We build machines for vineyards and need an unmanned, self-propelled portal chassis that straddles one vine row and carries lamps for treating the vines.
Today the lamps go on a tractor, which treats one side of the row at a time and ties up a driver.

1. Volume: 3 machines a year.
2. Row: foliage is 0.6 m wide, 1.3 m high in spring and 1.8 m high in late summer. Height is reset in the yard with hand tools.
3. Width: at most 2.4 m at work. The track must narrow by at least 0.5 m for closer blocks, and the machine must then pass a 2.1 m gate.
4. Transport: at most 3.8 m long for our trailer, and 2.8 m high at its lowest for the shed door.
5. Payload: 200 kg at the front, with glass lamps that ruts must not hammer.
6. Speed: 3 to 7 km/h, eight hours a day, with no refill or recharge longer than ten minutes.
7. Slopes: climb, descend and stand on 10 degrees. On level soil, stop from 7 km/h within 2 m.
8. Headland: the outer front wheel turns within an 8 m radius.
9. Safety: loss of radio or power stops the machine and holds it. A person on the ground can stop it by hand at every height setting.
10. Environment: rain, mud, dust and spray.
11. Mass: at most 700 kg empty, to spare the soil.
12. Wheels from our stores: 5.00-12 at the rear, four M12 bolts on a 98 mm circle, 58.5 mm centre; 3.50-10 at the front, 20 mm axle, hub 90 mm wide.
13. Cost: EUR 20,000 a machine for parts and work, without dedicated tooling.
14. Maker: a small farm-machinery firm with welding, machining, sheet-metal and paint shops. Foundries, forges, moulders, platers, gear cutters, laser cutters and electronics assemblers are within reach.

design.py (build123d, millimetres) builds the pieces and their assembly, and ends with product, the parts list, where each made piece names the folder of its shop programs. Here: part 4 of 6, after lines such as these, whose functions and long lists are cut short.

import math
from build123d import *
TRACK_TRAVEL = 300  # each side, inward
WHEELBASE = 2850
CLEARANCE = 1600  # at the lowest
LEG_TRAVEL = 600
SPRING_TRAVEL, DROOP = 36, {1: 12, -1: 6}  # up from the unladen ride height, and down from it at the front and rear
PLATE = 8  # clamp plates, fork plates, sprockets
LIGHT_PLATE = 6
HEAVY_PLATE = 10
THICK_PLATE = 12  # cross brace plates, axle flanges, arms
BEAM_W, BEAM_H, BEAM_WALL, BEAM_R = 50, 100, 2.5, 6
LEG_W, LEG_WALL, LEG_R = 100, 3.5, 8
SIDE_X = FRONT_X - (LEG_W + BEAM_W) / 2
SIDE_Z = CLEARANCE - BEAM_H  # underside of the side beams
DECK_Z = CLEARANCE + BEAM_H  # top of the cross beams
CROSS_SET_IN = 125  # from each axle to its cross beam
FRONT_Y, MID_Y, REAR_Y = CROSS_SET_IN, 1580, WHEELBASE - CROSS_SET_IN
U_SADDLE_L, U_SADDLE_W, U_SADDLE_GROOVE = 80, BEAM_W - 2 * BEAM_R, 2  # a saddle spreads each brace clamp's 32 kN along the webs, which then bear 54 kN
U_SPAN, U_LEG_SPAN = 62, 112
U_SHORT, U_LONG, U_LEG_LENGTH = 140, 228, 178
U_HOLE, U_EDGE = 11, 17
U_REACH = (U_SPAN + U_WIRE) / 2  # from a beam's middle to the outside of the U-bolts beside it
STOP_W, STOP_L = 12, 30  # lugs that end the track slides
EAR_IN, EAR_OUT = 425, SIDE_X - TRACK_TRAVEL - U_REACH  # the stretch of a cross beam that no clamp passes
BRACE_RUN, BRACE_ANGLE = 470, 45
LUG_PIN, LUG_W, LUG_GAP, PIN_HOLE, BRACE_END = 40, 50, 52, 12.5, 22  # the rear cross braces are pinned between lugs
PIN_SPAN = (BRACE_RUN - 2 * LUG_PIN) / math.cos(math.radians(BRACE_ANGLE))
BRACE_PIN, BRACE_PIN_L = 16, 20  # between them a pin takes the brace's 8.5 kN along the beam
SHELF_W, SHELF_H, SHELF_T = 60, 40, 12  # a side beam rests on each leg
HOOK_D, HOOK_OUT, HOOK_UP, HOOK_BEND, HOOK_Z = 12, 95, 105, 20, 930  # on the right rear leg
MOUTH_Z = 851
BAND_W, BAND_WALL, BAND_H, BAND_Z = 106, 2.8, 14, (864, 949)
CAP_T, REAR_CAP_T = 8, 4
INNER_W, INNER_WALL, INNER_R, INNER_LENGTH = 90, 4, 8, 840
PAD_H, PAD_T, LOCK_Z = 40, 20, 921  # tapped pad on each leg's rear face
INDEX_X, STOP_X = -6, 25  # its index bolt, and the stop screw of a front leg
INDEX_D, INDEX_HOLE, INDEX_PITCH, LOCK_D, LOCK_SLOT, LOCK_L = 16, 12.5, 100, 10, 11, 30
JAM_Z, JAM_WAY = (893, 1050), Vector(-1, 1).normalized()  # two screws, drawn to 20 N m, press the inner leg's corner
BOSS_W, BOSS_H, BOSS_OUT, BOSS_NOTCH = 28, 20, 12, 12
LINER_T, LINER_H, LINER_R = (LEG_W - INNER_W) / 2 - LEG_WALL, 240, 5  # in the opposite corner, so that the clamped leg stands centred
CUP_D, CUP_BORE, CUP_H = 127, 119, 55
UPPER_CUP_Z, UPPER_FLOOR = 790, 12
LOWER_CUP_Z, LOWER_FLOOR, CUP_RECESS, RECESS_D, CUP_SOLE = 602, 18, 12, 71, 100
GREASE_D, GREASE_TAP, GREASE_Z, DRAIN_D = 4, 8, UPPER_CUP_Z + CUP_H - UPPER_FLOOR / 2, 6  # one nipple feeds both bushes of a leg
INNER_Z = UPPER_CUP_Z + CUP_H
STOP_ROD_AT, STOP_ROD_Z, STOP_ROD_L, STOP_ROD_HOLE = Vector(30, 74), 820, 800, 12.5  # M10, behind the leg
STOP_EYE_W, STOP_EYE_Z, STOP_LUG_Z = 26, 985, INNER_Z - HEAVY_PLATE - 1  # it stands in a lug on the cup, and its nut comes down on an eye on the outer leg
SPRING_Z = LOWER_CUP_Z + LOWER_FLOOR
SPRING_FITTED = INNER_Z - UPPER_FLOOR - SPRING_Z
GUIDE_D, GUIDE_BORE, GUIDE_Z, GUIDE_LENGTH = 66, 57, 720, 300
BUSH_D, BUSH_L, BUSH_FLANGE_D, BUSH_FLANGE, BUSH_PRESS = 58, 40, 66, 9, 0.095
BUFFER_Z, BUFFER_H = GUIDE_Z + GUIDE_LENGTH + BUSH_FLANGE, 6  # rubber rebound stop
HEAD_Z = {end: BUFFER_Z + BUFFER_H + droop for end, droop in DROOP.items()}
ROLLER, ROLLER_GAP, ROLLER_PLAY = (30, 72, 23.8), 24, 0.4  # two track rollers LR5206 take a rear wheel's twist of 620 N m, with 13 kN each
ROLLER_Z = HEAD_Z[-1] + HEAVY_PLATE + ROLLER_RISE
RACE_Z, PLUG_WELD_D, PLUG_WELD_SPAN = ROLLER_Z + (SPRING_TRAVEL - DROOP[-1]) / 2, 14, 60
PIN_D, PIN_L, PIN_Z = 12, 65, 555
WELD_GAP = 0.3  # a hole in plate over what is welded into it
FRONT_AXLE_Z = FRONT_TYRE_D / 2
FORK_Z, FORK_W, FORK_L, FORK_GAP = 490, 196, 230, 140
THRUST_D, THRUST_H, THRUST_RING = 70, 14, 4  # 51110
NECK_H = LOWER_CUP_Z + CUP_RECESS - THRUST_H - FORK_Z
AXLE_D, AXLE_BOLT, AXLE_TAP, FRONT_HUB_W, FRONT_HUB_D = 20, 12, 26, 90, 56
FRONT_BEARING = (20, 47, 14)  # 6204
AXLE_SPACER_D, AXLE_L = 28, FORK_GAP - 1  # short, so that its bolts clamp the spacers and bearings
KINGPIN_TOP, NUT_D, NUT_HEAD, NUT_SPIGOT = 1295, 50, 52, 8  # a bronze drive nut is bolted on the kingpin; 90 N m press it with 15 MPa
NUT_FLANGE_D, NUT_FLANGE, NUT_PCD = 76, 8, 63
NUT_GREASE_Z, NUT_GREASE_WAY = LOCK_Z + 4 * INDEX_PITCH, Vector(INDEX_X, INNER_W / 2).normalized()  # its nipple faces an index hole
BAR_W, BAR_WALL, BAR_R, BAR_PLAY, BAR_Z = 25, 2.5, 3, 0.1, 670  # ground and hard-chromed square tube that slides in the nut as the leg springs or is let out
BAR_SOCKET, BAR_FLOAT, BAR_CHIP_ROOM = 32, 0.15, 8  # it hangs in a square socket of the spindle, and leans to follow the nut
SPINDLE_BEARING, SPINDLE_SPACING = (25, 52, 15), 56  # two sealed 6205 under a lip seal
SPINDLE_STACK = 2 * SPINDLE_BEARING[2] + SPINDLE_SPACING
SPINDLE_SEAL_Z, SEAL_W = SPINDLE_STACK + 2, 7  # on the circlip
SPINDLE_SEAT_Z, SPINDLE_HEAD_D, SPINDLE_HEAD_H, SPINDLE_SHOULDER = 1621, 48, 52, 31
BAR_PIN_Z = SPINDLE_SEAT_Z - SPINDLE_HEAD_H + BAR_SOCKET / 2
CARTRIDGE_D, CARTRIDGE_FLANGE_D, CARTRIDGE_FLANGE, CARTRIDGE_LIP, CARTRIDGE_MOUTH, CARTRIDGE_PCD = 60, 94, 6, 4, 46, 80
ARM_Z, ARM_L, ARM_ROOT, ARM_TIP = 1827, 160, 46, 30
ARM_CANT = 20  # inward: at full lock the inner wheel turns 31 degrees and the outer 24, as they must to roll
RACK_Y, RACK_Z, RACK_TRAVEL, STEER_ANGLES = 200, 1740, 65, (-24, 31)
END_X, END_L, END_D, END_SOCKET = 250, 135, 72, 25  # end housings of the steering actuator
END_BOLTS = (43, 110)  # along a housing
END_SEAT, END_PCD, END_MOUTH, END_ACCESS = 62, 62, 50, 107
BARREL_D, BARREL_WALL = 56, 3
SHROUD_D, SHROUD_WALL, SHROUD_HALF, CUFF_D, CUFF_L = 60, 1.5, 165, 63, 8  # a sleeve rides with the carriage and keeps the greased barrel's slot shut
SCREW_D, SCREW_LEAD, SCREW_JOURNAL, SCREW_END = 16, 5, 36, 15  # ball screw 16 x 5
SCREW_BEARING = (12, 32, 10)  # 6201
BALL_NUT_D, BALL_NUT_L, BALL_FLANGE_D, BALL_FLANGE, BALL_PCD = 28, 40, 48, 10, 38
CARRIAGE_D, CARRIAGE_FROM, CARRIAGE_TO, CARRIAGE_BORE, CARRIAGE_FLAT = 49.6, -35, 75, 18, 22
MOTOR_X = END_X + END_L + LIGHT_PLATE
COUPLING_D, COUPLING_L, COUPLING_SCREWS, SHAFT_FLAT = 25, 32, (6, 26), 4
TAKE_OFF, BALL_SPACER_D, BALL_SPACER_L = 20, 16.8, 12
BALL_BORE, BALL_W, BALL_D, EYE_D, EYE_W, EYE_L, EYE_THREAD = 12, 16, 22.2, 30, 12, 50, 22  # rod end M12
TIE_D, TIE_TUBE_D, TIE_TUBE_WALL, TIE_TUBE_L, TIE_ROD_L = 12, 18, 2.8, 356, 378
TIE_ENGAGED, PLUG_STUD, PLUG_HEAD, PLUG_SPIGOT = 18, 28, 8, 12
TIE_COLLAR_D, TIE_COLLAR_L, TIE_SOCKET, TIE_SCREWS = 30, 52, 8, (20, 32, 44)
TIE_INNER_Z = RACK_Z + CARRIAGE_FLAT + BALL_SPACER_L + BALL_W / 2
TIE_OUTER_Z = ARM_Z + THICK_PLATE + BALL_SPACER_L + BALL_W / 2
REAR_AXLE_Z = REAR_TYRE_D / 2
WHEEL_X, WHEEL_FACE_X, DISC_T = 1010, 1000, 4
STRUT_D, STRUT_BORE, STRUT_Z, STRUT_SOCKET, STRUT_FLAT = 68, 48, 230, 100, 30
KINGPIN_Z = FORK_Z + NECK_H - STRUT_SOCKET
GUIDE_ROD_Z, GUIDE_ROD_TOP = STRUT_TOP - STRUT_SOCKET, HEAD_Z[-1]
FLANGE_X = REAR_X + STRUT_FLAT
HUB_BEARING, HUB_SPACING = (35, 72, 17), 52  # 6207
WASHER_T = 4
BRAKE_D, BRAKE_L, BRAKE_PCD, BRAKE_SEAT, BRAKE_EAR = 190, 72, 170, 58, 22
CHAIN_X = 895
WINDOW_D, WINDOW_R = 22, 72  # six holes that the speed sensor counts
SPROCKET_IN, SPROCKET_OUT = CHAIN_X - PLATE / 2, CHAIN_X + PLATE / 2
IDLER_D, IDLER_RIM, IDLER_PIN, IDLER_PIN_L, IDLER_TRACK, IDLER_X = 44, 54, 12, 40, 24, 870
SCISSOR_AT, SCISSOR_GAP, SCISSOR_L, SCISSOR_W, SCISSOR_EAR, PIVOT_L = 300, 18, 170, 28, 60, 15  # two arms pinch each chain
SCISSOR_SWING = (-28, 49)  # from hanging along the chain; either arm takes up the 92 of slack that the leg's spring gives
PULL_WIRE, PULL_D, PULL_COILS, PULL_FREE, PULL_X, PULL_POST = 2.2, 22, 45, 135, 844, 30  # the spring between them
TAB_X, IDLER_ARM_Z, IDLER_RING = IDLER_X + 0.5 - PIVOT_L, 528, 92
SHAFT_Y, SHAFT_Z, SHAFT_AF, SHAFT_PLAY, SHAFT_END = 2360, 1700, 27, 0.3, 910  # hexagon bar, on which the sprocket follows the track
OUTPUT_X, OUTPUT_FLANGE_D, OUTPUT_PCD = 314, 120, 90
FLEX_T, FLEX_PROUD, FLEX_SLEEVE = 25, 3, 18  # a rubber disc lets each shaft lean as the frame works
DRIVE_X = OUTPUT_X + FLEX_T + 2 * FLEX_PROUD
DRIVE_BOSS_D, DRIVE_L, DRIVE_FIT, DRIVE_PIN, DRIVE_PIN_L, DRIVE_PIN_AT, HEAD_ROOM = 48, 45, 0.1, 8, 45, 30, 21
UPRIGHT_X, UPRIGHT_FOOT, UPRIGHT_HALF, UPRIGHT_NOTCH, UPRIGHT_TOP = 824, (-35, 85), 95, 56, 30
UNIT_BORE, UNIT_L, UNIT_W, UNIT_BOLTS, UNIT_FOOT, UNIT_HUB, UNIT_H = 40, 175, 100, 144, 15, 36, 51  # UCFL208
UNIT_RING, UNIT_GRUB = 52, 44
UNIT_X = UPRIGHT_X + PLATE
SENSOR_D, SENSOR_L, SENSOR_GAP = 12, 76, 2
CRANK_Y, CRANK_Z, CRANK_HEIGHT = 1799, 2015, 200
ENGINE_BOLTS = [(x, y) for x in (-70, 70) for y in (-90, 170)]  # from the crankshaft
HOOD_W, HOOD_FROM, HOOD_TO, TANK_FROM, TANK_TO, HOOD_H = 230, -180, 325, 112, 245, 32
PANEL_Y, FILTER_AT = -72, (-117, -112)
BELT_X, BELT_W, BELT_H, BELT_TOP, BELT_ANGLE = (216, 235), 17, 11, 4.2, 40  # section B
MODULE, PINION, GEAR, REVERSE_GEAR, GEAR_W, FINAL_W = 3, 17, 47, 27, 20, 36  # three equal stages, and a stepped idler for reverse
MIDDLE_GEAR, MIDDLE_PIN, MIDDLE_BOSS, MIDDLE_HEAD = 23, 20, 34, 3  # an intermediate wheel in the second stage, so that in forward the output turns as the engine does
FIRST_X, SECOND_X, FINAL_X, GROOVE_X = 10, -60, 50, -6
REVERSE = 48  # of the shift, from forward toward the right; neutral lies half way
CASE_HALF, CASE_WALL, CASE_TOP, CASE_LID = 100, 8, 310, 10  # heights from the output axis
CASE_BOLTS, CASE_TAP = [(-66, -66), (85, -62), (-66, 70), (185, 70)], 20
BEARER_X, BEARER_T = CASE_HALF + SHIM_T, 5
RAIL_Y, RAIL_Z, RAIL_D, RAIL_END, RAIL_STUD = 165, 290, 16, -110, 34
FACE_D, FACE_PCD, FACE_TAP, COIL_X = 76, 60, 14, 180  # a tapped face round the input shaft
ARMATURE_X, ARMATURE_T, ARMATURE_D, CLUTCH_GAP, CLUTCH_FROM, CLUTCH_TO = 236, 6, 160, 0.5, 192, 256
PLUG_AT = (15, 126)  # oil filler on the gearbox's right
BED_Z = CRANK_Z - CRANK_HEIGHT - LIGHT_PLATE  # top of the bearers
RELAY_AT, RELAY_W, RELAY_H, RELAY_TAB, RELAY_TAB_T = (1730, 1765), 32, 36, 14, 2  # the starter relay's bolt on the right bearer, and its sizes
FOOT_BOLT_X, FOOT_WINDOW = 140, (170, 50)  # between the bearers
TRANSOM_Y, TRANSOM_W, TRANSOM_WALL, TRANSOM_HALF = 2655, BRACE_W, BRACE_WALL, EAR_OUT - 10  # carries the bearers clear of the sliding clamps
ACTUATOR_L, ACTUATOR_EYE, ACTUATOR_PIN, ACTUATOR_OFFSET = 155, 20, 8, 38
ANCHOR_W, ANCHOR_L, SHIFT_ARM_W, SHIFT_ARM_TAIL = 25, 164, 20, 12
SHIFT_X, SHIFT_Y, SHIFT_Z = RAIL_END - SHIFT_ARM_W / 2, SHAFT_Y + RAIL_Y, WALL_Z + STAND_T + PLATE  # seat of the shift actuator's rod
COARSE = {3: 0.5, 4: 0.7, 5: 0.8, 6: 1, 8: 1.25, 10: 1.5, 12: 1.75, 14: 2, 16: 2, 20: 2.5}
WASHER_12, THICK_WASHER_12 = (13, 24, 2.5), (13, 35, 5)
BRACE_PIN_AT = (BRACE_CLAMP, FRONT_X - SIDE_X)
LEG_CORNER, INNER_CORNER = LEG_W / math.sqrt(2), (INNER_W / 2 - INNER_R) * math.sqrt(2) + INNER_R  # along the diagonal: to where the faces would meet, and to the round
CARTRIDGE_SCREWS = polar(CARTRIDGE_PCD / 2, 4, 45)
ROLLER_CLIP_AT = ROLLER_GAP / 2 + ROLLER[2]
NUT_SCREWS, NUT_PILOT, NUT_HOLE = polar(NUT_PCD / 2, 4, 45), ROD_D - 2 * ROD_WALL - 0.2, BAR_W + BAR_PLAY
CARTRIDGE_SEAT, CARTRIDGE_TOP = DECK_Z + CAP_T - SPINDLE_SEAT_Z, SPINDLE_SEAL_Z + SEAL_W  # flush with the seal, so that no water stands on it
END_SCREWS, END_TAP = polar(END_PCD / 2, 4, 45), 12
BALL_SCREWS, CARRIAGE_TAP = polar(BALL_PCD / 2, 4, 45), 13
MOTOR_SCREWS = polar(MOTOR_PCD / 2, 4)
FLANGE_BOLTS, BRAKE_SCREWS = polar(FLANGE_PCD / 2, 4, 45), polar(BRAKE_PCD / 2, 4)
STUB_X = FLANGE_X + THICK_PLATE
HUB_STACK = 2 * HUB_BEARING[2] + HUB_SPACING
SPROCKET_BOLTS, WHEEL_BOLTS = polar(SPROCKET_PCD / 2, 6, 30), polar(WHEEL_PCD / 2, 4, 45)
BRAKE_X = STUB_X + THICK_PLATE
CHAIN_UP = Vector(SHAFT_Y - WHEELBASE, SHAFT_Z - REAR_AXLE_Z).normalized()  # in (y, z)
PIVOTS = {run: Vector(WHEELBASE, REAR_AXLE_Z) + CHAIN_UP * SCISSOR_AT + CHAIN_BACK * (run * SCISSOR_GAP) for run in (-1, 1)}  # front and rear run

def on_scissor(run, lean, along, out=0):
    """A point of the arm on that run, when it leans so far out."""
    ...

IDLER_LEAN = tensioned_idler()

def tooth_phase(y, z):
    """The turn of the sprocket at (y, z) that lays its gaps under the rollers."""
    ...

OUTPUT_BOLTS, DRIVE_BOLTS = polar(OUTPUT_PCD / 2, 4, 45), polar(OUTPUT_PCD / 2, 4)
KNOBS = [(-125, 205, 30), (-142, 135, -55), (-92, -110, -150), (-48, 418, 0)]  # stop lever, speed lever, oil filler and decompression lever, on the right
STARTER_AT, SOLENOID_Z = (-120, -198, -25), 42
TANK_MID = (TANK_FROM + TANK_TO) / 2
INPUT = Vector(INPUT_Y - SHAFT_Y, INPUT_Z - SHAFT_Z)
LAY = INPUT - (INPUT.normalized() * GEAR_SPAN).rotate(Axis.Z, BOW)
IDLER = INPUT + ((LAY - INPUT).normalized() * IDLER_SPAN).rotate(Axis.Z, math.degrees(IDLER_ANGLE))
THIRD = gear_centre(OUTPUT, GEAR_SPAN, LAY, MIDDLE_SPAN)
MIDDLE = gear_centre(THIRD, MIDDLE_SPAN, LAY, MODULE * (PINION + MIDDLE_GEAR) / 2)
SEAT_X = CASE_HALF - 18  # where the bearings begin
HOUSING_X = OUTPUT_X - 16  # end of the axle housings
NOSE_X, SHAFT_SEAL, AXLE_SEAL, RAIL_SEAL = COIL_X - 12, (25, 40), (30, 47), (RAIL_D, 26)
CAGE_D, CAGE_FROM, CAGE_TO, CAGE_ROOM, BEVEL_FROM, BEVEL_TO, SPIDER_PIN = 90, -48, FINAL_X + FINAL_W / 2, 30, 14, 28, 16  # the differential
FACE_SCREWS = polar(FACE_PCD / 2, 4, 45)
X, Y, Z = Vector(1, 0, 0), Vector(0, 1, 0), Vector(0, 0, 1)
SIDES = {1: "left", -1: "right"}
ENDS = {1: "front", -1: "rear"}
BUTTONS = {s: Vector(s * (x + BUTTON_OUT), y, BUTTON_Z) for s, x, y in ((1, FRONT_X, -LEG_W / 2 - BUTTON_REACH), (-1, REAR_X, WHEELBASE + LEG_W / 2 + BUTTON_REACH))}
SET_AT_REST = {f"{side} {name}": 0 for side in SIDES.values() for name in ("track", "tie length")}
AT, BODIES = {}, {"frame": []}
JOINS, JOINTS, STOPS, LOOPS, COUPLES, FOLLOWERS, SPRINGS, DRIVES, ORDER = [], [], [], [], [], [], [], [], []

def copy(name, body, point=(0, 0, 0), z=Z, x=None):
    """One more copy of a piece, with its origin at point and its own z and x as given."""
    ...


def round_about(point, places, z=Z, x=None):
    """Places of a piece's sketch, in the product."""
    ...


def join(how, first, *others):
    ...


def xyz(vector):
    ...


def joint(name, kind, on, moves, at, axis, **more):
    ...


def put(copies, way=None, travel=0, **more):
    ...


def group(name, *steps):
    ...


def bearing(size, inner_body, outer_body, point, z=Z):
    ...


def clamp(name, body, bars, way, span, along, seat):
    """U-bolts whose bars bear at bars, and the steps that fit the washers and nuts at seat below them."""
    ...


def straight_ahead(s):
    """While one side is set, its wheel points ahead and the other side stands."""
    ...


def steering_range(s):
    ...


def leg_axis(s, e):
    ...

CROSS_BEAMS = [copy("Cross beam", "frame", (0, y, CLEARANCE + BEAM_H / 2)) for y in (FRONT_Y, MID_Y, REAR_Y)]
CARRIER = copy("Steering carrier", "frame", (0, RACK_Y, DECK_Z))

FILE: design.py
def lay_frame():
    welded = []
    for beam, y, name in zip(CROSS_BEAMS, (FRONT_Y, MID_Y, REAR_Y), ("front", "middle", "rear")):
        lugs = [copy("Track stop", "frame", (s * (SIDE_X + U_REACH + STOP_W / 2), y, DECK_Z)) for s in SIDES]
        seat = {"middle": FOOT_BOLT_X + U_EDGE + STOP_W / 2 + WELD_GAP, "rear": EAR_IN - STOP_W / 2 - WELD_GAP}.get(name)  # these centre the subframe
        lugs += [copy("Track stop", "frame", (s * seat, y, DECK_Z)) for s in SIDES if seat]
        lugs += [CARRIER] if name == "front" else []
        join("weld", beam, *lugs)
        welded.append(group(f"{name} cross beam", put(beam), put(lugs, Z, 30)))
    ORDER.append(put(welded[0]))
    for s, side in SIDES.items():
        body = f"{side} side"
        beam = copy("Side beam", body, (s * SIDE_X, WHEELBASE / 2, SIDE_Z + BEAM_H / 2))
        sole = copy("Upright sole", body, (s * SIDE_X, SHAFT_Y + sum(UPRIGHT_FOOT) / 2, CLEARANCE))
        upright = copy("Bearing upright", body, (s * (UPRIGHT_X + PLATE / 2), SHAFT_Y, SHAFT_Z), X)
        join("weld", beam, sole)
        join("weld", sole, upright)
        ORDER.append(put(group(f"{side} beam", put(beam), put(sole, Z, 30), put(upright, Z, 30)), -Z, 300))
    ORDER.extend(put(beam, Z, 200) for beam in welded[1:])
    for s, side in SIDES.items():
        body, crossings = f"{side} side", [Vector(s * SIDE_X, y, DECK_Z) for y in (FRONT_Y, MID_Y, REAR_Y)]
        under, bars = 2 * BEAM_H + LIGHT_PLATE, [at + X * (k * U_SPAN / 2) for at in crossings for k in (-1, 1)]
        plates = [copy("Crossing plate", body, at - Z * under) for at in crossings]
        bolts, nuts = clamp("Crossing U-bolt", body, bars, Z, U_SPAN, Y, under)
        ORDER.extend([put(bolts, Z, U_LONG + 20), put(plates, -Z, 40), *nuts])
        joint(f"{side} track", "slide", "frame", body, crossings[1], X * -s, range=[0, TRACK_TRAVEL], after=straight_ahead(s), holds_by=[bolts[2], CROSS_BEAMS[1]])


# ---------------------------------------------------------------- legs
def clamp_brace_plate(body, centre, way, aside, thickness=THICK_PLATE, under_upright=False):
    """Two U-bolts over a saddle on the beam; centre lies between them, on the plate's underside."""
    grip = thickness + BEAM_H + HEAVY_PLATE - U_SADDLE_GROOVE
    saddle = copy("Clamp saddle", body, centre + Z * (thickness + BEAM_H), Z, way)
    bolts, nuts = clamp("Beam U-bolt", body, [centre + way * (k * U_SPAN / 2) + Z * grip for k in (-1, 1)], Z, U_SPAN, aside, grip)
    first = [put(bolts.pop(0), path=[[0, 0, 35], [0, -90, 0], [0, 0, U_SHORT]])] if under_upright else []
    return [put(saddle, Z, 20), *first, put(bolts, Z, U_SHORT + 20), *nuts]


def lay_rear_brace(s):
    """Gives the lugs that are welded on the leg, and the steps that follow the leg."""
    body, way, rise = f"{SIDES[s]} side", X * -s, (X * -s + Z).normalized()
    head = leg_axis(s, -1) + way * (LEG_W / 2 + BRACE_RUN - LUG_PIN) + Z * (CLEARANCE - THICK_PLATE - LUG_PIN)
    foot, land, cheek = head - rise * PIN_SPAN, head + Z * LUG_PIN, (LUG_GAP + LIGHT_PLATE) / 2
    foot_lugs = [copy("Foot lug", body, foot - way * LUG_PIN + Y * (k * cheek), way.cross(Z), way) for k in (-1, 1)]
    head_lugs = [copy("Head lug", body, land + Y * (k * cheek), Y, -Z) for k in (-1, 1)]
    plate = copy("Cross brace plate", body, land + Z * (THICK_PLATE / 2), way.cross(-Y), way)
    tube, sleeves = copy("Rear brace", body, foot, Y, rise), [copy("Brace sleeve", body, at, Y) for at in (foot, head)]
    bolts, nuts = [[copy(name, body, at + Y * (k * (cheek + LIGHT_PLATE / 2)), Y * k) for at in (foot, head)] for name, k in (("Bolt M12x80", 1), ("Lock nut M12", -1))]
    join("weld", plate, *head_lugs)
    join("weld", tube, *sleeves)
    return foot_lugs, [put(group(f"{SIDES[s]} brace head", put(plate), put(head_lugs, -Z, 20)), -Z, 30), *clamp_brace_plate(body, land - Y * CROSS_SET_IN, way, -Y),
                       put(group(f"{SIDES[s]} rear brace", put(tube), put(sleeves, Y, 60)), (way - Z).normalized(), 150), put(bolts, Y, 90), put(nuts, -Y, 30)]


def lay_outer_leg(s, e):
    """Gives what ends a rear leg's travel: its cap and its eye."""
    body, corner, axis, away = f"{SIDES[s]} side", f"{ENDS[e]} {SIDES[s]}", leg_axis(s, e), X * (e * s)
    tube = copy("Outer leg" if e > 0 else "Rear outer leg", body, axis + Z * MOUTH_Z)
    bands = [copy("Mouth band", body, axis + Z * z) for z in BAND_Z]
    pad = copy("Lock pad" if e > 0 else "Rear lock pad", body, axis + Vector(0, LEG_W / 2 + PAD_T, LOCK_Z), -Y)
    cap = copy("Front leg cap" if e > 0 else "Rear leg cap", body, axis + Z * DECK_Z)
    shelf = copy("Leg shelf", body, axis - away * (LEG_W / 2) + Z * (SIDE_Z - SHELF_H / 2), -away, Z)
    bosses = [copy("Jam boss", body, axis + JAM_WAY * LEG_CORNER + Z * z, Z, JAM_WAY.cross(Z)) for z in JAM_Z]
    liner = copy("Leg liner", body, axis + Z * MOUTH_Z)
    join("weld", tube, *bands, pad, cap, shelf, *bosses)
    join("glue", tube, liner)
    steps, fixings = [put(tube), put(pad, Y, 20), put(bands[1], Z, 800), put(bosses, JAM_WAY, 20), put(bands[0], -Z, 40), put(cap, Z, 20), put(shelf, -away, 20)], []
    braces = [("Side brace plate", HEAVY_PLATE, Y * e, -away, SIDE_Z, BRACE_PIN_AT), ("Cross brace plate", THICK_PLATE, X * -s, Y * e, CLEARANCE, (0, CROSS_SET_IN))]
    for name, thickness, way, aside, top, (along, off) in braces[:2 if e > 0 else 1]:
        rise = way * BRACE_RUN + Z * (BRACE_RUN * math.tan(math.radians(BRACE_ANGLE)))
        head = axis + way * (LEG_W / 2 + BRACE_RUN) + Z * (top - thickness)
        strut = copy("Knee brace", body, head - rise, way.cross(Z), rise.normalized())
        plate = copy(name, body, head + Z * (thickness / 2), way.cross(aside), way)
        join("weld", strut, tube, plate)
        steps += [put(strut, way, 60), put(plate, Z, 20)]
        centre = head + way * along + aside * off
        fixings += clamp_brace_plate(body, centre, way, aside, thickness, under_upright=e < 0)
        if name == "Side brace plate":  # the beam is drilled through the plate's hole once the leg stands upright
            pin = copy("Spring pin 16x20", body, centre + Z * (BRACE_PIN_L / 2))
            join("press", plate, pin)
            fixings.append(put(pin, -Z, 30))
    eye = None
    if e > 0:
        plug = copy("Hole plug", body, axis + Vector(INDEX_X, LEG_W / 2, NUT_GREASE_Z), Y)
        join("snap", tube, plug)
        fixings.append(put(plug, Y, 20))
    else:
        eye = copy("Stop eye", body, axis + STOP_ROD_AT + Z * STOP_EYE_Z)
        lugs, pinned = lay_rear_brace(s)
        lugs += [copy("Cord hook", body, axis + Vector(LEG_W / 2, 0, HOOK_Z))] if s < 0 else []
        join("weld", tube, *lugs, eye)
        steps += [put(lugs, away, 20), put(eye, Y, 20)]
        fixings += pinned
    if e == s:  # left front and right rear
        bracket = copy("Leg button bracket", body, BUTTONS[s], X * s, Z)
        join("weld", tube, bracket)
        steps.append(put(bracket, Y * -e, 20))
    middle = axis + Z * (SIDE_Z + BEAM_H / 2)
    plate = copy("Leg plate", body, middle - away * (LEG_W / 2 + BEAM_W), -away)
    bolts, nuts = clamp("Leg U-bolt", body, [middle + away * (LEG_W / 2) + Z * (k * U_LEG_SPAN / 2) for k in (-1, 1)], away, U_LEG_SPAN, Y, LEG_W + BEAM_W + PLATE)
    ORDER.extend([put(group(f"{corner} outer leg", *steps, put(liner, -Z, LINER_H + 10)), -Z, 300), put(bolts, away, U_LEG_LENGTH + 20), put(plate, -away, 40), *nuts, *fixings])
    return cap, eye


def lay_rollers(corner, body, centre):
    """Gives the lug on a rear rod's head, and the steps that fit its rollers."""
    lug, axle = copy("Roller lug", body, centre, -Y), copy("Roller axle", body, centre, Y)
    steps = [put(lug, Z, 20), put(axle, Y, 60)]
    join("press", lug, axle)
    for k, end in ENDS.items():
        roller, way = f"{corner} {end} roller", Y * -k
        rings = bearing("LR5206", body, roller, centre + way * (ROLLER_GAP / 2), way)
        clip = copy("Shaft circlip 30", body, centre + way * ROLLER_CLIP_AT, way)
        join("press", axle, rings[0])
        join("snap", axle, clip)
        joint(roller, "hinge", body, roller, centre + way * ((ROLLER_GAP + ROLLER[2]) / 2), Y)
        steps += [put(rings, way, 40), put(clip, way, 10)]
    return lug, steps


def lay_inner_leg(s, e, cap, eye):
    """The sliding leg with its spring, and the fork or strut below it."""
    side, corner, axis = f"{SIDES[s]} side", f"{ENDS[e]} {SIDES[s]}", leg_axis(s, e)
    body, sprung = f"{corner} leg", f"{corner} {'fork' if e > 0 else 'strut'}"
    seat = f"{corner} spring seat" if e > 0 else sprung
    tube = copy("Inner leg" if e > 0 else "Rear inner leg", body, axis + Z * INNER_Z)
    cup = copy("Upper spring cup", body, axis + Z * UPPER_CUP_Z)
    guide = copy("Guide tube", body, axis + Z * GUIDE_Z)
    bushes = [copy("Guide bush", body, axis + Z * GUIDE_Z), copy("Guide bush", body, axis + Z * (GUIDE_Z + GUIDE_LENGTH), -Z)]
    wipers = [copy("Rod wiper", body, axis + Z * (GUIDE_Z - BUSH_FLANGE)), copy("Rod wiper", body, axis + Z * BUFFER_Z, -Z)]
    nipple = copy("Grease nipple", body, axis + Vector(0, CUP_D / 2, GREASE_Z), Y)
    join("weld", cup, tube, guide)
    join("press", guide, *bushes)
    for bush, wiper in zip(bushes, wipers):
        join("press", bush, wiper)
    steps = [put(guide), put(cup, -Z, 150), put(tube, Z, 200)]
    if e < 0:
        plates = [copy("Roller plate", body, axis + Vector(k * (INNER_W / 2 - INNER_WALL), 0, RACE_Z), X * -k, Y * -k) for k in (1, -1)]
        back = STOP_ROD_AT.normalized()
        stop_lug = copy("Stop lug", body, axis + STOP_ROD_AT + Z * STOP_LUG_Z, Z, back.cross(Z))
        join("weld", tube, *plates)
        join("weld", cup, stop_lug)
        steps += [put(plates, Z, 700), put(stop_lug, back, 20)]
    leg = group(f"{corner} inner leg", *steps, put(bushes[0], -Z, 60), put(bushes[1], Z, 750), put(wipers[0], -Z, 20), put(wipers[1], Z, 750), put(nipple, Y, 20))
    spring = copy("Coil spring" if e > 0 else "Rear coil spring", body, axis + Z * SPRING_Z)
    lower, bump = copy("Lower spring cup", seat, axis + Z * LOWER_CUP_Z), copy("Bump stop", seat, axis + Z * SPRING_Z)
    buffer = copy("Rebound buffer", sprung, axis + Z * (HEAD_Z[e] - BUFFER_H))
    join("glue", lower, bump)
    pin = copy("Spring pin", sprung, axis + Z * PIN_Z, Y)
    if e > 0:
        rod, head = copy("Kingpin", sprung, axis + Z * KINGPIN_Z), copy("Rebound collar", sprung, axis + Z * HEAD_Z[e])
        top = axis + Z * KINGPIN_TOP
        flange, nut = copy("Nut flange", sprung, top - Z * HEAVY_PLATE), copy("Drive nut", sprung, top)
        screws = [copy("Cap screw M6x16", sprung, at) for at in round_about(top + Z * NUT_FLANGE, NUT_SCREWS)]
        greaser = copy("Flush grease nipple", sprung, axis + NUT_GREASE_WAY * (NUT_D / 2) + Z * NUT_GREASE_Z, NUT_GREASE_WAY, Z)
        join("weld", rod, head, flange)
        thrust = [copy("Thrust bearing shaft washer", sprung, axis + Z * (FORK_Z + NECK_H)),
                  copy("Thrust bearing housing washer", seat, axis + Z * (FORK_Z + NECK_H + THRUST_H - THRUST_RING))]
        foot, socket = lay_fork(s, sprung)
        rod_steps = [put(rod), put(head, Z, 300), put(flange, Z, 30), put(nut, Z, 30), put(screws, Z, 70), put(greaser, NUT_GREASE_WAY, 20)]
        below = [put(group(f"{corner} seat", put(lower), put(bump, Z, 80)), -Z, 200), put(thrust, -Z, 140), put(foot, -Z, 130)]
    else:
        rod, head = copy("Guide rod", sprung, axis + Z * GUIDE_ROD_Z), copy("Rod head", sprung, axis + Z * HEAD_Z[e])
        lug, rollers = lay_rollers(corner, sprung, axis + Z * ROLLER_Z)
        join("weld", head, rod, lug)
        foot, socket = lay_strut(s, sprung, lower, bump)
        rod_steps, below = [put(rod), put(head, Z, 30), *rollers], [put(foot, -Z, 200)]
    join("glue", head, buffer)
    join("press", socket, pin)  # its hole is drilled through the rod once the toe is set; the pin is drawn as the hole squeezes it
    whole = group(f"{corner} suspension", put(leg), put(group(f"{corner} rod", *rod_steps, put(buffer, -Z, 560)), Z, 1220), put(spring, -Z, 360), *below, put(pin, Y, 90))

    index_at = axis + Vector(INDEX_X, LEG_W / 2 + PAD_T, LOCK_Z)
    index = copy("Bolt M16x30", f"{corner} index bolt", index_at, Y)
    if e > 0:
        stop = copy("Bolt M10x30", side, index_at + X * (STOP_X - INDEX_X), Y)
        stops, stopping = [[tube, stop]] * 2, [put(stop, Y, 40)]
    else:
        stop = copy("Stud M10x800", body, axis + STOP_ROD_AT + Z * (STOP_ROD_Z + STOP_ROD_L))
        under, over = [copy("Lock nut M10", body, axis + STOP_ROD_AT + Z * z, way) for z, way in ((STOP_LUG_Z, -Z), (STOP_EYE_Z + HEAVY_PLATE + LEG_TRAVEL, Z))]
        stops, stopping = [[tube, cap], [over, eye]], [put(stop, Z, 200), put(under, -Z, 30), put(over, Z, 40)]
    jams = [group(f"{corner} jam screw at {z}", put(copy("Bolt M10x30", side, axis + JAM_WAY * (INNER_CORNER + LOCK_L) + Z * z, JAM_WAY, Z)),
                  put(copy("Thin nut M10", side, axis + JAM_WAY * (LEG_CORNER + BOSS_OUT) + Z * z, JAM_WAY, Z), -JAM_WAY, 30)) for z in JAM_Z]
    ORDER.extend([put(whole, -Z, 900), put(index, Y, 40), *stopping, put(jams, JAM_WAY, 40)])
    turns = 360 * LOCK_L / COARSE[INDEX_D]
    lock = joint(f"{corner} lock", "screw", side, f"{corner} index bolt", index_at, Y, pitch=COARSE[INDEX_D], range=[0, turns], comes_out=True)
    height = joint(f"{corner} height", "slide", side, body, axis + Z * LOCK_Z, -Z, range=[0, LEG_TRAVEL], after={lock: turns}, holds_by=[index, tube])  # set in steps of 100, with the frame jacked up
    STOPS.extend({"joint": height, "at": end, "between": pair} for end, pair in zip((0, LEG_TRAVEL), stops))
    stroke = [-DROOP[e], SPRING_TRAVEL]
    if e > 0:
        joint(f"{corner} kingpin", "turn-slide", body, sprung, axis + Z * GUIDE_Z, Z, range={"slide": stroke, "turn": steering_range(s)})
        joint(f"{corner} thrust bearing", "hinge", sprung, seat, axis + Z * LOWER_CUP_Z, Z)
        travel = f"{corner} kingpin.slide"
    else:
        travel = joint(f"{corner} spring", "slide", body, sprung, axis + Z * GUIDE_Z, Z, range=stroke)
    STOPS.extend({"joint": travel, "at": end, "between": pair} for end, pair in zip(stroke, ([buffer, bushes[1]], [bump, bushes[0]])))
    SPRINGS.append({"copy": spring, "from": [seat, xyz(axis + Z * SPRING_Z)], "to": [body, xyz(axis + Z * (SPRING_Z + SPRING_FITTED))]})


def lay_fork(s, body):
    axis, corner = leg_axis(s, 1), f"front {SIDES[s]}"
    centre, wheel = axis + Z * FRONT_AXLE_Z, f"{corner} wheel"
    plate, neck = copy("Fork plate", body, axis + Z * (FORK_Z - PLATE)), copy("Fork neck", body, axis + Z * FORK_Z)
    cheeks = [copy("Fork cheek", body, centre + X * (k * FORK_GAP / 2), X * k, Y * k) for k in (1, -1)]
    ribs = [copy("Fork rib", body, axis + Vector(k * (FORK_GAP / 2 + LIGHT_PLATE), 0, FORK_Z - PLATE), Y * -k, X * k) for k in (1, -1)]
    join("weld", plate, neck, *cheeks, *ribs)
    for cheek, rib in zip(cheeks, ribs):
        join("weld", cheek, rib)
    seal = copy("V-ring", body, axis + Z * LOWER_CUP_Z)
    join("press", neck, seal)
    fork = group(f"{corner} fork weldment", put(plate), put(neck, Z, 20), put(cheeks, -Z, 20), put(ribs, -Z, 210), put(seal, Z, 20))
    rim, tyre = copy("Front rim", wheel, centre, X), copy("Front tyre", wheel, centre, X)
    bearings = [bearing(6204, body, wheel, centre + X * (k * (FRONT_HUB_W / 2 - FRONT_BEARING[2])), X * k) for k in (1, -1)]
    join("press", rim, *[outer for inner, outer in bearings])
    middle = copy("Wheel spacer", body, centre - X * (FRONT_HUB_W / 2 - FRONT_BEARING[2]), X)
    axle = copy("Front axle", body, centre - X * (AXLE_L / 2), X)
    spacers = [copy("Axle spacer", body, centre + X * (k * FRONT_HUB_W / 2), X * k) for k in (1, -1)]
    bolts = [copy("Bolt M12x25", body, centre + X * (k * (FORK_GAP / 2 + LIGHT_PLATE)), X * k) for k in (1, -1)]
    fitted = group(f"{corner} wheel and axle", put([rim, tyre]), put(bearings[0], X, 40), put(middle, -X, 100), put(bearings[1], -X, 40),
                   put(axle, X, 140), put(spacers[0], X, 40), put(spacers[1], -X, 40))
    joint(wheel, "hinge", body, wheel, centre, X)
    return group(f"{corner} fork and wheel", put(fork), put(fitted, -Z, 280), put(bolts[0], X, 40), put(bolts[1], -X, 40)), neck


def lay_strut(s, body, cup, bump):
    axis, out, corner = leg_axis(s, -1), X * s, f"rear {SIDES[s]}"
    strut = copy("Strut", body, axis + Z * STRUT_Z, Z, out)
    flange = copy("Strut flange", body, (s * FLANGE_X, WHEELBASE, REAR_AXLE_Z), out)
    arm = copy("Idler arm", body, axis + Z * IDLER_ARM_Z, Z * s, out)
    tab = copy("Idler tab", body, (s * (TAB_X - HEAVY_PLATE / 2), 0, 0), X)
    join("weld", strut, flange, arm, cup)  # the cup from below, clear of the rod's bore
    join("weld", arm, tab)
    return group(f"{corner} strut weldment", put(strut), put(arm, Z, 120), put(tab, Z, 20), put(flange, out, 30), put(cup, Z, 30), put(bump, Z, 80)), strut


# ---------------------------------------------------------------- steering
def lay_steering_actuator():
    centre, down = Vector(0, RACK_Y, RACK_Z), -Z

    def along(x):
        return centre + X * x

    screw = copy("Ball screw", "ball screw", centre, X, down)
    nut, carriage = copy("Ball nut", "rack", along(CARRIAGE_TO), X, down), copy("Carriage", "rack", centre, X, down)
    nut_screws = [copy("Cap screw M5x20", "rack", at, X) for at in round_about(along(CARRIAGE_TO + BALL_FLANGE), BALL_SCREWS, X, down)]
    barrel = copy("Barrel", "frame", centre)
    sleeve, cuffs = copy("Slot sleeve", "rack", centre), [copy("Wiper cuff", "rack", along(s * SHROUD_HALF), X * s) for s in SIDES]
    housings = [copy("End housing", "frame", along(s * END_X), X * s, down) for s in SIDES]
    set_screws = [copy("Set screw M6x8", "frame", along(s * (END_X + END_SOCKET / 2)) + Z * (BARREL_D / 2 + 8)) for s in SIDES]
    seat, width = END_X + END_SEAT, SCREW_BEARING[2]
    bearings = [bearing(6201, "ball screw", "frame", along(s * x), X * s) for s, x in ((1, seat), (1, seat + width), (-1, seat))]
    clip = copy("Bore circlip 32", "frame", along(seat + 2 * width), X)
    lock = copy("Thin nut M12x1", "ball screw", along(seat + 2 * width), X)
    coupling = copy("Shaft coupling", "ball screw", along(MOTOR_X - 8 - COUPLING_L), X, down)
    grubs = [copy("Set screw M5x8", "ball screw", along(MOTOR_X - 8 - COUPLING_L + x) + Z * (SHAFT_FLAT + 8)) for x in COUPLING_SCREWS]
    motor, shaft = copy("Steering motor", "frame", along(MOTOR_X), X, down), copy("Steering motor shaft", "ball screw", along(MOTOR_X), X, down)
    plate = copy("Motor plate", "frame", along(END_X + END_L), X, down)
    motor_screws = [copy("Cap screw M5x12", "frame", at, -X) for at in round_about(along(END_X + END_L), MOTOR_SCREWS, X, down)]
    plate_screws = [copy("Cap screw M5x16", "frame", at, X) for at in round_about(along(MOTOR_X), END_SCREWS, X, down)]
    cover = copy("End cover", "frame", along(-END_X - END_L), -X, down)
    cover_screws = [copy("Cap screw M5x16", "frame", at, -X) for at in round_about(along(-MOTOR_X), END_SCREWS, -X, down)]
    plugs = [copy("Set screw M8x10", "frame", along(s * (END_X + END_ACCESS)) + Z * (END_D / 2 - 1)) for s in SIDES]
    feet = [copy("Bolt M8x20", "frame", (s * (END_X + x), RACK_Y, DECK_Z), down) for s in SIDES for x in END_BOLTS]
    join("press", sleeve, *cuffs)
    join("snap", housings[0], clip)
    join("press", housings[0], bearings[0][1], bearings[1][1])
    join("press", housings[1], bearings[2][1])
    join("press", screw, bearings[2][0])
    drive = group("steering drive", put([motor, shaft]), put(plate, -X, 40), put(motor_screws, -X, 30), put(coupling, -X, 30), put(grubs[1], Z, 20))
    unit = group("steering actuator", put([screw, nut]), put(carriage, -X, 420), put(nut_screws, X, 30), put(barrel, -X, 660),
                 put(sleeve, -X, 560), put(cuffs[0], X, 220), put(cuffs[1], -X, 180),
                 put(housings[0], X, 140), put(housings[1], -X, 100), put(set_screws, Z, 20), put(bearings[0], X, 90), put(bearings[1], X, 80), put(bearings[2], -X, 90),
                 put(clip, X, 70), put(lock, X, 70), put(drive, X, 60), put(plate_screws, X, 160), put(grubs[0], Z, 40), put(plugs, Z, 20),
                 put(cover, -X, 20), put(cover_screws, -X, 30))
    ORDER.extend([put(unit, Z, 60), put(feet, down, 30)])
    joint("steering", "slide", "frame", "rack", centre, X, range=[-RACK_TRAVEL, RACK_TRAVEL], after=SET_AT_REST)
    joint("ball screw", "hinge", "frame", "ball screw", centre, X)
    COUPLES.append({"follows": "ball screw", "drive": "steering", "ratio": -360 / SCREW_LEAD, "between": [screw, nut], "unit": True})
    DRIVES.append({"joint": "steering", "by": [motor, shaft], "rated": 1200, "peak": 1500, "speed": 40})  # 1.1 N m at 480 rpm through the screw; the peak is the current limit

def lay_steering_link(s):
    name, side, axis = SIDES[s], f"{SIDES[s]} side", leg_axis(s, 1)
    body, seat = f"{name} spindle", axis + Z * SPINDLE_SEAT_Z
    spindle, bar = copy("Steering spindle", body, seat), copy("Steering bar", body, axis + Z * BAR_Z)
    housing, spacer = copy("Spindle housing", side, seat), copy("Spindle spacer", side, seat + Z * SPINDLE_BEARING[2])
    lower, upper = [bearing(6205, body, side, seat + Z * z) for z in (0, SPINDLE_BEARING[2] + SPINDLE_SPACING)]
    clips = [copy("Bore circlip 52", side, seat + Z * SPINDLE_STACK), copy("Shaft circlip 25", body, seat + Z * SPINDLE_BEARING[2])]
    screws = [copy("Cap screw M6x16", side, at) for at in round_about(seat + Z * (CARTRIDGE_SEAT + CARTRIDGE_FLANGE), CARTRIDGE_SCREWS)]
    back, top = Y.rotate(Axis.Z, s * ARM_CANT), axis + Z * (ARM_Z + THICK_PLATE)
    arm = copy("Steering arm", body, axis + Z * ARM_Z if s > 0 else top, Z * s, back.cross(Z * s))
    washer, nut = copy("Thick washer M12", body, top), copy("Lock nut M12", body, top + Z * THICK_WASHER_12[2])
    pin, seal = copy("Spring pin 6x45", body, axis + Z * BAR_PIN_Z, Y), copy("Spindle seal", side, seat + Z * CARTRIDGE_TOP, -Z)
    join("press", spindle, pin)
    join("press", housing, lower[1], upper[1], seal)
    join("press", spindle, lower[0], upper[0])
    join("snap", housing, clips[0])
    join("snap", spindle, clips[1])
    unit = group(f"{name} spindle unit", put(housing), put(lower, Z, 110), put(spindle, -Z, 270), put(clips[1], Z, 240), put(spacer, Z, 240), put(upper, Z, 190), put(clips[0], Z, 170),
                 put(seal, Z, 170), put(bar, -Z, BAR_SOCKET + 10), put(pin, Y, 60))
    ORDER.extend([put(unit, Z, DECK_Z + CAP_T - BAR_Z + 20), put(screws, Z, 20), put(arm, Z, 40), put(washer, Z, 30), put(nut, Z, 30)])

    inner, outer = Vector(s * TAKE_OFF, RACK_Y, TIE_INNER_Z), axis + back * ARM_L + Z * TIE_OUTER_Z
    way, sleeve, rod_body = (outer - inner).normalized(), f"{name} tie tube", f"{name} tie rod"
    level = Z.cross(way).normalized()
    start = inner + way * (EYE_L - TIE_ENGAGED + PLUG_STUD + PLUG_HEAD)
    eyes = [[copy("Rod end", sleeve, inner, way, level), copy("Rod end ball", "rack", inner)],
            [copy("Rod end", rod_body, outer, -way, level), copy("Rod end ball", body, outer)]]
    jams = [copy("Thin nut M12", sleeve, inner + way * EYE_L, way, level), copy("Thin nut M12", rod_body, outer - way * EYE_L, -way, level)]
    plug, tube = copy("Tie plug", sleeve, start, -way, level), copy("Tie tube", sleeve, start, way, level)
    socket = start + way * (TIE_TUBE_L - TIE_SOCKET)
    collar, up = copy("Tie collar", sleeve, socket, way, level), way.cross(level)
    grubs = [copy("Set screw M8x10", sleeve, socket + way * at + up * (TIE_D / 2 + 10), up, level) for at in TIE_SCREWS]
    rod = copy("Tie rod", rod_body, outer - way * (EYE_L - TIE_ENGAGED), -way, level)
    spacers = [copy("Ball spacer", owner, at - Z * (BALL_W / 2 + BALL_SPACER_L)) for owner, at in (("rack", inner), (body, outer))]
    pins = [copy("Cap screw M12x40", "rack", inner + Z * (BALL_W / 2)), copy("Bolt M12x60", body, outer + Z * (BALL_W / 2))]
    lock = copy("Lock nut M12", body, axis + back * ARM_L + Z * ARM_Z, -Z)
    join("weld", tube, plug, collar)
    join("glue", "Slot sleeve-1", spacers[0])
    link = group(f"{name} tie", put(tube), put(plug, -way, 30), put(collar, way, 20), put(jams[0], -way, 40), put(eyes[0], -way, 30),
                 put(rod, way, 120), put(jams[1], way, 40), put(eyes[1], way, 30), put(grubs, up, 20))
    ORDER.extend([put(spacers, Z, 30), put(link, Z, 60), put(pins, Z, 70), put(lock, -Z, 30)])
    joint(body, "hinge", side, body, seat, Z, range=steering_range(s))
    joint(f"{name} tie ball", "ball", "rack", sleeve, inner, way, range=[-12, 12])
    joint(f"{name} tie length", "slide", sleeve, rod_body, socket, -way, range=[0, TRACK_TRAVEL], after=straight_ahead(s), holds_by=[grubs[0], rod])
    LOOPS.append({"between": [rod_body, body], "at": xyz(outer), "axis": xyz(Z), "type": "ball"})
    drive_nut = next(piece for piece in BODIES[f"front {name} fork"] if piece.startswith("Drive nut"))
    COUPLES.append({"follows": f"front {name} kingpin.turn", "drive": body, "ratio": 1, "between": [drive_nut, bar]})


# ---------------------------------------------------------------- engine and gearbox
def lay_subframe():
    bearers = [copy("Bearer", "frame", (s * (BEARER_X + BEARER_T / 2) - BEARER_T / 2, 0, 0), X) for s in SIDES]
    bed, foot = copy("Engine bed", "frame", (0, CRANK_Y, BED_Z)), copy("Subframe foot", "frame", (0, MID_Y, DECK_Z))
    transom, ear_x = copy("Transom", "frame", (0, TRANSOM_Y, DECK_Z - TRANSOM_W / 2)), (EAR_IN + EAR_OUT) / 2
    ears = [copy("Transom ear", "frame", (s * ear_x, REAR_Y, DECK_Z)) for s in SIDES]
    for piece in (bed, foot, transom):
        join("weld", piece, *bearers)
    join("weld", transom, *ears)
    bars = [Vector(s * x, y, CLEARANCE) for x, y in ((FOOT_BOLT_X, MID_Y), (ear_x, REAR_Y)) for s in SIDES]
    bolts, nuts = clamp("Beam U-bolt", "frame", bars, -Z, U_SPAN, Y, BEAM_H + PLATE)
    subframe = group("subframe", put(bed), put(bearers, -Z, 20), put(foot, -Z, 20), put(transom, Y, 60), put(ears, Z, 20))
    ORDER.extend([put(subframe, Z, 200), put(bolts, -Z, U_SHORT + 20), *nuts])
    lay_starter_relay()


def lay_starter_relay():
    at = Vector(-BEARER_X - BEARER_T, *RELAY_AT)
    relay, bolt = copy("Starter relay", "frame", at, -X), copy("Bolt M6x16", "frame", at - X * RELAY_TAB_T, -X)
    ORDER.extend([put(relay, -X, 20), put(bolt, -X, 30), put(copy("Lock nut M6", "frame", at + X * BEARER_T, X), X, 20)])


def lay_gearbox():
    centre = Vector(0, SHAFT_Y, SHAFT_Z)
    axes = dict(zip(("input", "lay", "third"), round_about(centre, (INPUT, LAY, THIRD), X)))
    idler_at, middle_at, rail, filler = round_about(centre, (IDLER, MIDDLE, (RAIL_Y, RAIL_Z), PLUG_AT), X)
    parts = [copy("Gearbox case", "frame", centre), copy("Gearbox lid", "frame", centre), copy("Shift fork", "shift fork", centre), copy("Gearbox plug", "frame", filler - X * CASE_HALF, -X)]
    shafts = {name: copy(f"{name.title()} shaft", f"{name} shaft", at, X) for name, at in axes.items()}
    outputs = {s: copy(f"{side.title()} output shaft", f"{side} output", centre, X) for s, side in SIDES.items()}
    pinion, idler = copy("Sliding pinion", "sliding pinion", axes["input"], X), copy("Reverse idler", "reverse idler", idler_at, X)
    middle, cage = copy("Intermediate wheel", "intermediate wheel", middle_at, X), copy("Differential cage", "differential", centre, X)
    spiders = {k: copy("Differential pinion", f"{end} spider", centre, Y * -k) for k, end in ENDS.items()}
    parts += [*shafts.values(), *outputs.values(), pinion, idler, middle, cage, *spiders.values(), copy("Gearbox bearing 6205", "frame", axes["input"] + X * NOSE_X, -X)]
    parts += [copy("Gearbox shaft seal", "frame", axes["input"] + X * (COIL_X - SEAL_W), X), copy("Gearbox rail seal", "frame", rail + X * (SEAL_W - CASE_HALF), -X)]
    for s in SIDES:
        parts += [copy("Gearbox bearing 6205", "frame", axes[name] + X * (s * SEAT_X), X * s) for name in ("input", "lay")]
        parts.append(copy("Gearbox bearing NJ205", "frame", axes["third"] + X * (s * SEAT_X), X * s))
        parts += [copy("Gearbox bearing 6206", "frame", centre + X * (s * x), X * s) for x in (SEAT_X, HOUSING_X - 24)]
        parts.append(copy("Gearbox seal", "frame", centre + X * (s * (HOUSING_X - 8)), X * s))
    ORDER.append(put(parts, Z, 260))
    for s in SIDES:
        for at in round_about(centre + X * (s * CASE_HALF), CASE_BOLTS, X):
            way = Y if at.Y > SHAFT_Y else -Y
            ORDER.append(put(copy("Bearer shim", "frame", at, X * s, way.cross(X * s)), way, 120))
        ORDER.append(put([copy("Bolt M12x25", "frame", at, X * s) for at in round_about(centre + X * (s * (BEARER_X + BEARER_T)), CASE_BOLTS, X)], X * s, 30))
    for name, at in axes.items():
        joint(f"{name} shaft", "hinge", "frame", f"{name} shaft", at, X)
    joint("reverse idler", "hinge", "frame", "reverse idler", idler_at, X)
    joint("intermediate wheel", "hinge", "frame", "intermediate wheel", middle_at + X * SECOND_X, X)
    joint("differential", "hinge", "frame", "differential", centre, X)
    for side in SIDES.values():
        joint(f"{side} output", "hinge", "differential", f"{side} output", centre, X)
    for k, end in ENDS.items():
        joint(f"{end} spider", "hinge", "differential", f"{end} spider", centre - Y * (k * BEVEL_TO), Y * -k)
        COUPLES.append({"follows": f"{end} spider", "drive": "left output", "ratio": -1, "between": [spiders[k], outputs[1]], "unit": True})
    step = -GEAR / PINION
    COUPLES.extend([{"follows": "right output", "drive": "front spider", "ratio": 1, "between": [outputs[-1], spiders[1]], "unit": True},
                    {"follows": "third shaft", "drive": "differential", "ratio": step, "between": [shafts["third"], cage]},
                    {"follows": "intermediate wheel", "drive": "third shaft", "ratio": -GEAR / MIDDLE_GEAR, "between": [middle, shafts["third"]]},
                    {"follows": "lay shaft", "drive": "intermediate wheel", "ratio": -MIDDLE_GEAR / PINION, "between": [shafts["lay"], middle]},
                    {"follows": "reverse idler", "drive": "lay shaft", "ratio": step, "between": [idler, shafts["lay"]]},
                    {"follows": "input shaft", "drive": "lay shaft", "ratio": step, "between": [pinion, shafts["lay"]], "unit": True}])  # forward; in reverse the pinion drives the idler, at 33.6 : 1 in all
    joint("shift", "slide", "frame", "shift fork", rail + X * GROOVE_X, -X, range=[0, REVERSE])
    joint("sliding pinion", "slide", "input shaft", "sliding pinion", axes["input"] + X * GROOVE_X, -X, range=[0, REVERSE])
    LOOPS.append({"between": ["shift fork", "sliding pinion"], "at": xyz(axes["input"] + X * GROOVE_X), "axis": xyz(X)})
    ORDER.extend([put(copy("Shift arm", "shift fork", rail + X * SHIFT_X), -X, 50), put(copy("Lock nut M10", "shift fork", rail + X * (RAIL_END - SHIFT_ARM_W), -X), -X, 30)])
    lay_clutch(axes["input"])


def lay_clutch(axis):
    """Without current its springs lift the armature, and the flywheel runs on alone."""
    coil = copy("Clutch coil", "frame", axis, X)
    bolts = [copy("Bolt M6x16", "frame", at, X) for at in round_about(axis + X * (COIL_X + LIGHT_PLATE), FACE_SCREWS, X)]
    pulley, hub = [copy(f"Clutch {name}", "input shaft", axis, X) for name in ("pulley", "hub")]
    armature = copy("Clutch armature", "clutch armature", axis, X)
    washer, bolt = copy("Thick washer M12", "input shaft", axis + X * CLUTCH_TO, X), copy("Bolt M12x25", "input shaft", axis + X * (CLUTCH_TO + THICK_WASHER_12[2]), X)
    ORDER.extend([put(coil, X, 100), put(bolts, X, 100), put([pulley, armature, hub], X, 100), put(washer, X, 20), put(bolt, X, 30)])
    joint("clutch", "slide", "input shaft", "clutch armature", axis + X * ARMATURE_X, X, range=[0, CLUTCH_GAP])
    STOPS.extend([{"joint": "clutch", "at": 0, "between": [armature, pulley]}, {"joint": "clutch", "at": CLUTCH_GAP, "between": [armature, hub]}])
    DRIVES.append({"joint": "clutch", "by": [pulley, armature], "rated": 4000, "peak": 4000, "speed": 10})  # the pulley's face is the coil's pole


def lay_engine():
    crank = Vector(0, CRANK_Y, CRANK_Z)
    parts = [copy(f"Engine {name}", "frame", crank) for name in ("block", "tank", "hood", "starter", "starter cover")]
    parts += [copy("Engine panel", "frame", crank + Vector(s * (HOOD_W / 2 - 4), PANEL_Y, TANK_MID), X * s) for s in SIDES]
    parts += [copy("Engine lamp", "frame", crank + Vector(0, HOOD_FROM + 4, TANK_MID), -Y), copy("Engine filter", "frame", crank + Vector(*FILTER_AT, TANK_FROM))]
    parts += [copy("Engine starter cap", "frame", crank + Vector(*STARTER_AT), -X), *[copy("Engine knob", "frame", crank + Vector(at), -X) for at in KNOBS]]
    flywheel, pulley = copy("Flywheel", "crankshaft", crank, X), copy("Engine pulley", "crankshaft", crank, X)
    under = round_about((0, CRANK_Y, BED_Z), ENGINE_BOLTS)
    washers, bolts = [copy("Washer M12", "frame", at, -Z) for at in under], [copy("Bolt M12x25", "frame", at - Z * WASHER_12[2], -Z) for at in under]
    belts = [copy("V-belt", "frame", (x, 0, 0), X) for x in BELT_X]
    ORDER.extend([put(parts + [flywheel, pulley], Z, 60), put(washers, -Z, 20), put(bolts, -Z, 40), *[put(belt, in_place="wound") for belt in belts]])
    joint("crankshaft", "hinge", "frame", "crankshaft", crank, X)
    COUPLES.append({"follows": "crankshaft", "drive": "input shaft", "between": [pulley, "Clutch pulley-1"], "belt": belts[0]})
    DRIVES.append({"joint": "differential", "by": [parts[0], flywheel], "rated": 760, "peak": 900, "speed": 378, "brake": True})  # 7 kW at 2400 rpm, 37.7 : 1, both wheels


# ---------------------------------------------------------------- chains and rear wheels
def lay_tensioner(s, chain):
    """Two arms that one spring draws together; whichever run is slack gives way. Gives the steps that fit it and the chain."""
    name, out, strut = SIDES[s], X * s, f"rear {SIDES[s]} strut"
    steps, hooks = [], []

    def on_arm(run, x, along=0, off=0):
        point = on_scissor(run, IDLER_LEAN, along, off)
        return Vector(s * x, point.X, point.Y)

    for run in PIVOTS:
        body, pivot = f"{name} {ENDS[-run]} scissor", on_arm(run, TAB_X)
        arm = copy("Scissor arm", body, on_arm(run, IDLER_X - THICK_PLATE / 2), X * run, on_arm(run, 0, 1) - on_arm(run, 0))
        roller, axle = copy("Idler roller", f"{body} roller", on_arm(run, IDLER_X + 0.2, SCISSOR_L), out), copy("Shoulder screw 12x40", body, on_arm(run, IDLER_X, SCISSOR_L), out)
        post = copy("Shoulder screw 8x30", body, on_arm(run, IDLER_X - THICK_PLATE, SCISSOR_L, SCISSOR_EAR), -out)
        washer, pin, nut = copy("Washer M12", strut, pivot, out), copy("Shoulder screw 12x15", strut, pivot, out), copy("Thin nut M10", strut, pivot - out * HEAVY_PLATE, -out)
        fitted = group(body, put(arm), put(roller, out, 20), put(axle, out, 70), put(post, -out, 20))
        steps += [put(washer, out, 20), put(fitted, (on_arm(run, 0, 0, 1) - on_arm(run, 0)), 150), put(pin, out, 40), put(nut, -out, 20)]
        hooks.append([body, on_arm(run, PULL_X, SCISSOR_L, SCISSOR_EAR)])
        joint(body, "hinge", strut, body, pivot, X * run, range=[round(end - math.degrees(IDLER_LEAN)) for end in SCISSOR_SWING])
        joint(f"{body} roller", "hinge", body, f"{body} roller", on_arm(run, CHAIN_X, SCISSOR_L), X)
        FOLLOWERS.append({"joint": body, "between": [roller, chain], "toward": -1})
    way = (hooks[1][1] - hooks[0][1]).normalized()
    ends = [at - way * (run * (ACTUATOR_PIN + PULL_WIRE) / 2) for run, (body, at) in zip(PIVOTS, hooks)]
    spring = copy("Tension spring", hooks[0][0], ends[0], way, X)
    SPRINGS.append({"copy": spring, "from": [hooks[0][0], xyz(ends[0])], "to": [hooks[1][0], xyz(ends[1])]})
    return [put(chain, in_place="opened"), *steps, put(spring, Vector(0, -CHAIN_UP.X, -CHAIN_UP.Y), 40)]


def lay_final_drive(s):
    name, side, out = SIDES[s], f"{SIDES[s]} side", X * s
    strut, wheel, upper = f"rear {name} strut", f"rear {name} wheel", f"{name} upper sprocket"

    def high(x):
        return Vector(s * x, SHAFT_Y, SHAFT_Z)

    def low(x):
        return Vector(s * x, WHEELBASE, REAR_AXLE_Z)

    output = f"{name} output"
    flex = copy("Flex disc", output, high(OUTPUT_X), out)
    screws = [copy("Cap screw M10x40", output, at, out) for at in round_about(high(DRIVE_X - FLEX_PROUD), OUTPUT_BOLTS, out)]
    flange, shaft = copy("Shaft flange", output, high(DRIVE_X), out), copy("Upper shaft", output, high(DRIVE_X), out)
    pin = copy("Spring pin 8x45", output, high(DRIVE_X + DRIVE_PIN_AT))
    bolts = [put(copy("Bolt M10x25", output, at, out), path=[xyz(out * 35), [0, 80 if at.Y > SHAFT_Y + 1 else -80, 0], [0, 0, 200]])
             for at in round_about(high(DRIVE_X + HEAVY_PLATE), DRIVE_BOLTS, out)]
    unit = [copy("Flange bearing unit", side, high(UNIT_X), out), copy("Flange bearing insert", upper, high(UNIT_X), out, Z)]
    unit_bolts = [copy("Bolt M14x45", side, high(UNIT_X + UNIT_FOOT) + Y * (k * UNIT_BOLTS / 2), out) for k in (-1, 1)]
    unit_nuts = [copy("Lock nut M14", side, high(UPRIGHT_X) + Y * (k * UNIT_BOLTS / 2), -out) for k in (-1, 1)]
    sensor = copy("Speed sensor", side, high(SPROCKET_IN - SENSOR_GAP - SENSOR_L) - Z * WINDOW_R, out)
    sensor_nut = copy("Thin nut M12x1", side, high(UPRIGHT_X) - Z * WINDOW_R, -out)
    hub, top = copy("Sprocket hub", upper, high(SPROCKET_IN), out), copy("Sprocket", upper, high(CHAIN_X), out)
    top_bolts = [copy("Bolt M8x16", upper, at, out) for at in round_about(high(SPROCKET_OUT), SPROCKET_BOLTS, out)]
    join("press", flange, pin)
    join("press", shaft, pin)
    grubs = [copy("Set screw M8x10", upper, high(UNIT_X + UNIT_GRUB) + Y * (k * (UNIT_BORE / 2 + 10)), Y * k) for k in (1, -1)]
    ORDER.extend([put(flex, out, 20), put(screws, out, 50), put(group(f"{name} upper shaft", put(flange), put(shaft, out, 60), put(pin, Z, 60)), path=[xyz(out * 15), [0, 0, 120]]), *bolts,
                  put(unit, out, 100), put(unit_bolts, out, 50), put(unit_nuts, -out, 30),
                  put(sensor, out, 90), put(sensor_nut, -out, 120), put(group(f"{name} sprocket and hub", put(hub), put(top, out, 20), put(top_bolts, out, 30)), out, 100),
                  put(grubs[0], Y, 100), put(grubs[1], -Y, 100)])

    stub, foot = copy("Stub axle", strut, low(STUB_X), out), copy("Axle flange", strut, low(STUB_X), out)
    foot_bolts = [copy("Countersunk screw M10x25", strut, at, out) for at in round_about(low(BRAKE_X), FLANGE_BOLTS, out)]
    phase = tooth_phase(WHEELBASE, REAR_AXLE_Z)
    turn, width = Vector(0, math.cos(phase), math.sin(phase)), HUB_BEARING[2]
    barrel, sprocket = copy("Wheel hub", wheel, low(SPROCKET_OUT), out, turn), copy("Sprocket", wheel, low(CHAIN_X), out, turn)
    driver = copy("Brake driver", wheel, low(SPROCKET_IN), -out, turn)
    sprocket_bolts = [copy("Bolt M8x25", wheel, at, -out) for at in round_about(low(SPROCKET_IN - LIGHT_PLATE), SPROCKET_BOLTS, out, turn)]
    brake = [copy("Brake", strut, low(BRAKE_X), out), copy("Brake seal", strut, low(BRAKE_X + BRAKE_L - SEAL_W), out), copy("Brake rotor", wheel, low(BRAKE_X), out, turn)]
    brake_screws = [copy("Cap screw M8x70", strut, at, out) for at in round_about(low(BRAKE_X + BRAKE_SEAT), BRAKE_SCREWS, out)]
    bearings = [bearing(6207, strut, wheel, low(SPROCKET_OUT + x), out) for x in (0, width + HUB_SPACING)]
    spacers = [copy("Inner spacer", strut, low(SPROCKET_OUT + width), out), copy("Outer spacer", wheel, low(SPROCKET_OUT + width), out)]
    clip = copy("Bore circlip 72", wheel, low(SPROCKET_OUT), -out)
    washer, nut = copy("Hub washer", strut, low(SPROCKET_OUT + HUB_STACK), out), copy("Lock nut M20", strut, low(SPROCKET_OUT + HUB_STACK + WASHER_T), out)
    rim, tyre = copy("Rear rim", wheel, low(WHEEL_X), out, turn), copy("Rear tyre", wheel, low(WHEEL_X), -X)
    wheel_bolts = [copy("Bolt M12x20", wheel, at, out) for at in round_about(low(WHEEL_FACE_X + DISC_T), WHEEL_BOLTS, out, turn)]
    chain = copy("Leg chain", strut, (s * CHAIN_X, 0, 0), X)
    join("weld", stub, foot)
    join("press", barrel, bearings[0][1], bearings[1][1])
    join("snap", barrel, clip)
    fitted = group(f"{name} wheel hub", put(barrel), put(bearings[1], -out, 110), put(spacers, -out, 90), put(bearings[0], -out, 40), put(clip, -out, 20),
                   put(sprocket, -out, 20), put(driver, -out, 20), put(sprocket_bolts, -out, 60))
    ORDER.extend([put(group(f"{name} stub axle", put(stub), put(foot, -out, 30)), out, 20), put(foot_bolts, out, 30), put(brake, out, 220), put(brake_screws, out, 90),
                  put(fitted, out, 190), put(washer, out, 40), put(nut, out, 40), *lay_tensioner(s, chain), put([rim, tyre], out, 120), put(wheel_bolts, out, 30)])
    joint(upper, "hinge", side, upper, high(CHAIN_X), X)
    joint(wheel, "hinge", strut, wheel, low(WHEEL_X), X)
    LOOPS.append({"between": [upper, output], "type": "slot", "along": xyz(X), "axis": xyz(Y), "at": xyz(high(SPROCKET_IN) + Y * (SHAFT_AF / 2))})  # the hexagon turns its hub, which slides on it with the track
    COUPLES.append({"follows": wheel, "drive": upper, "between": [sprocket, top], "belt": chain})
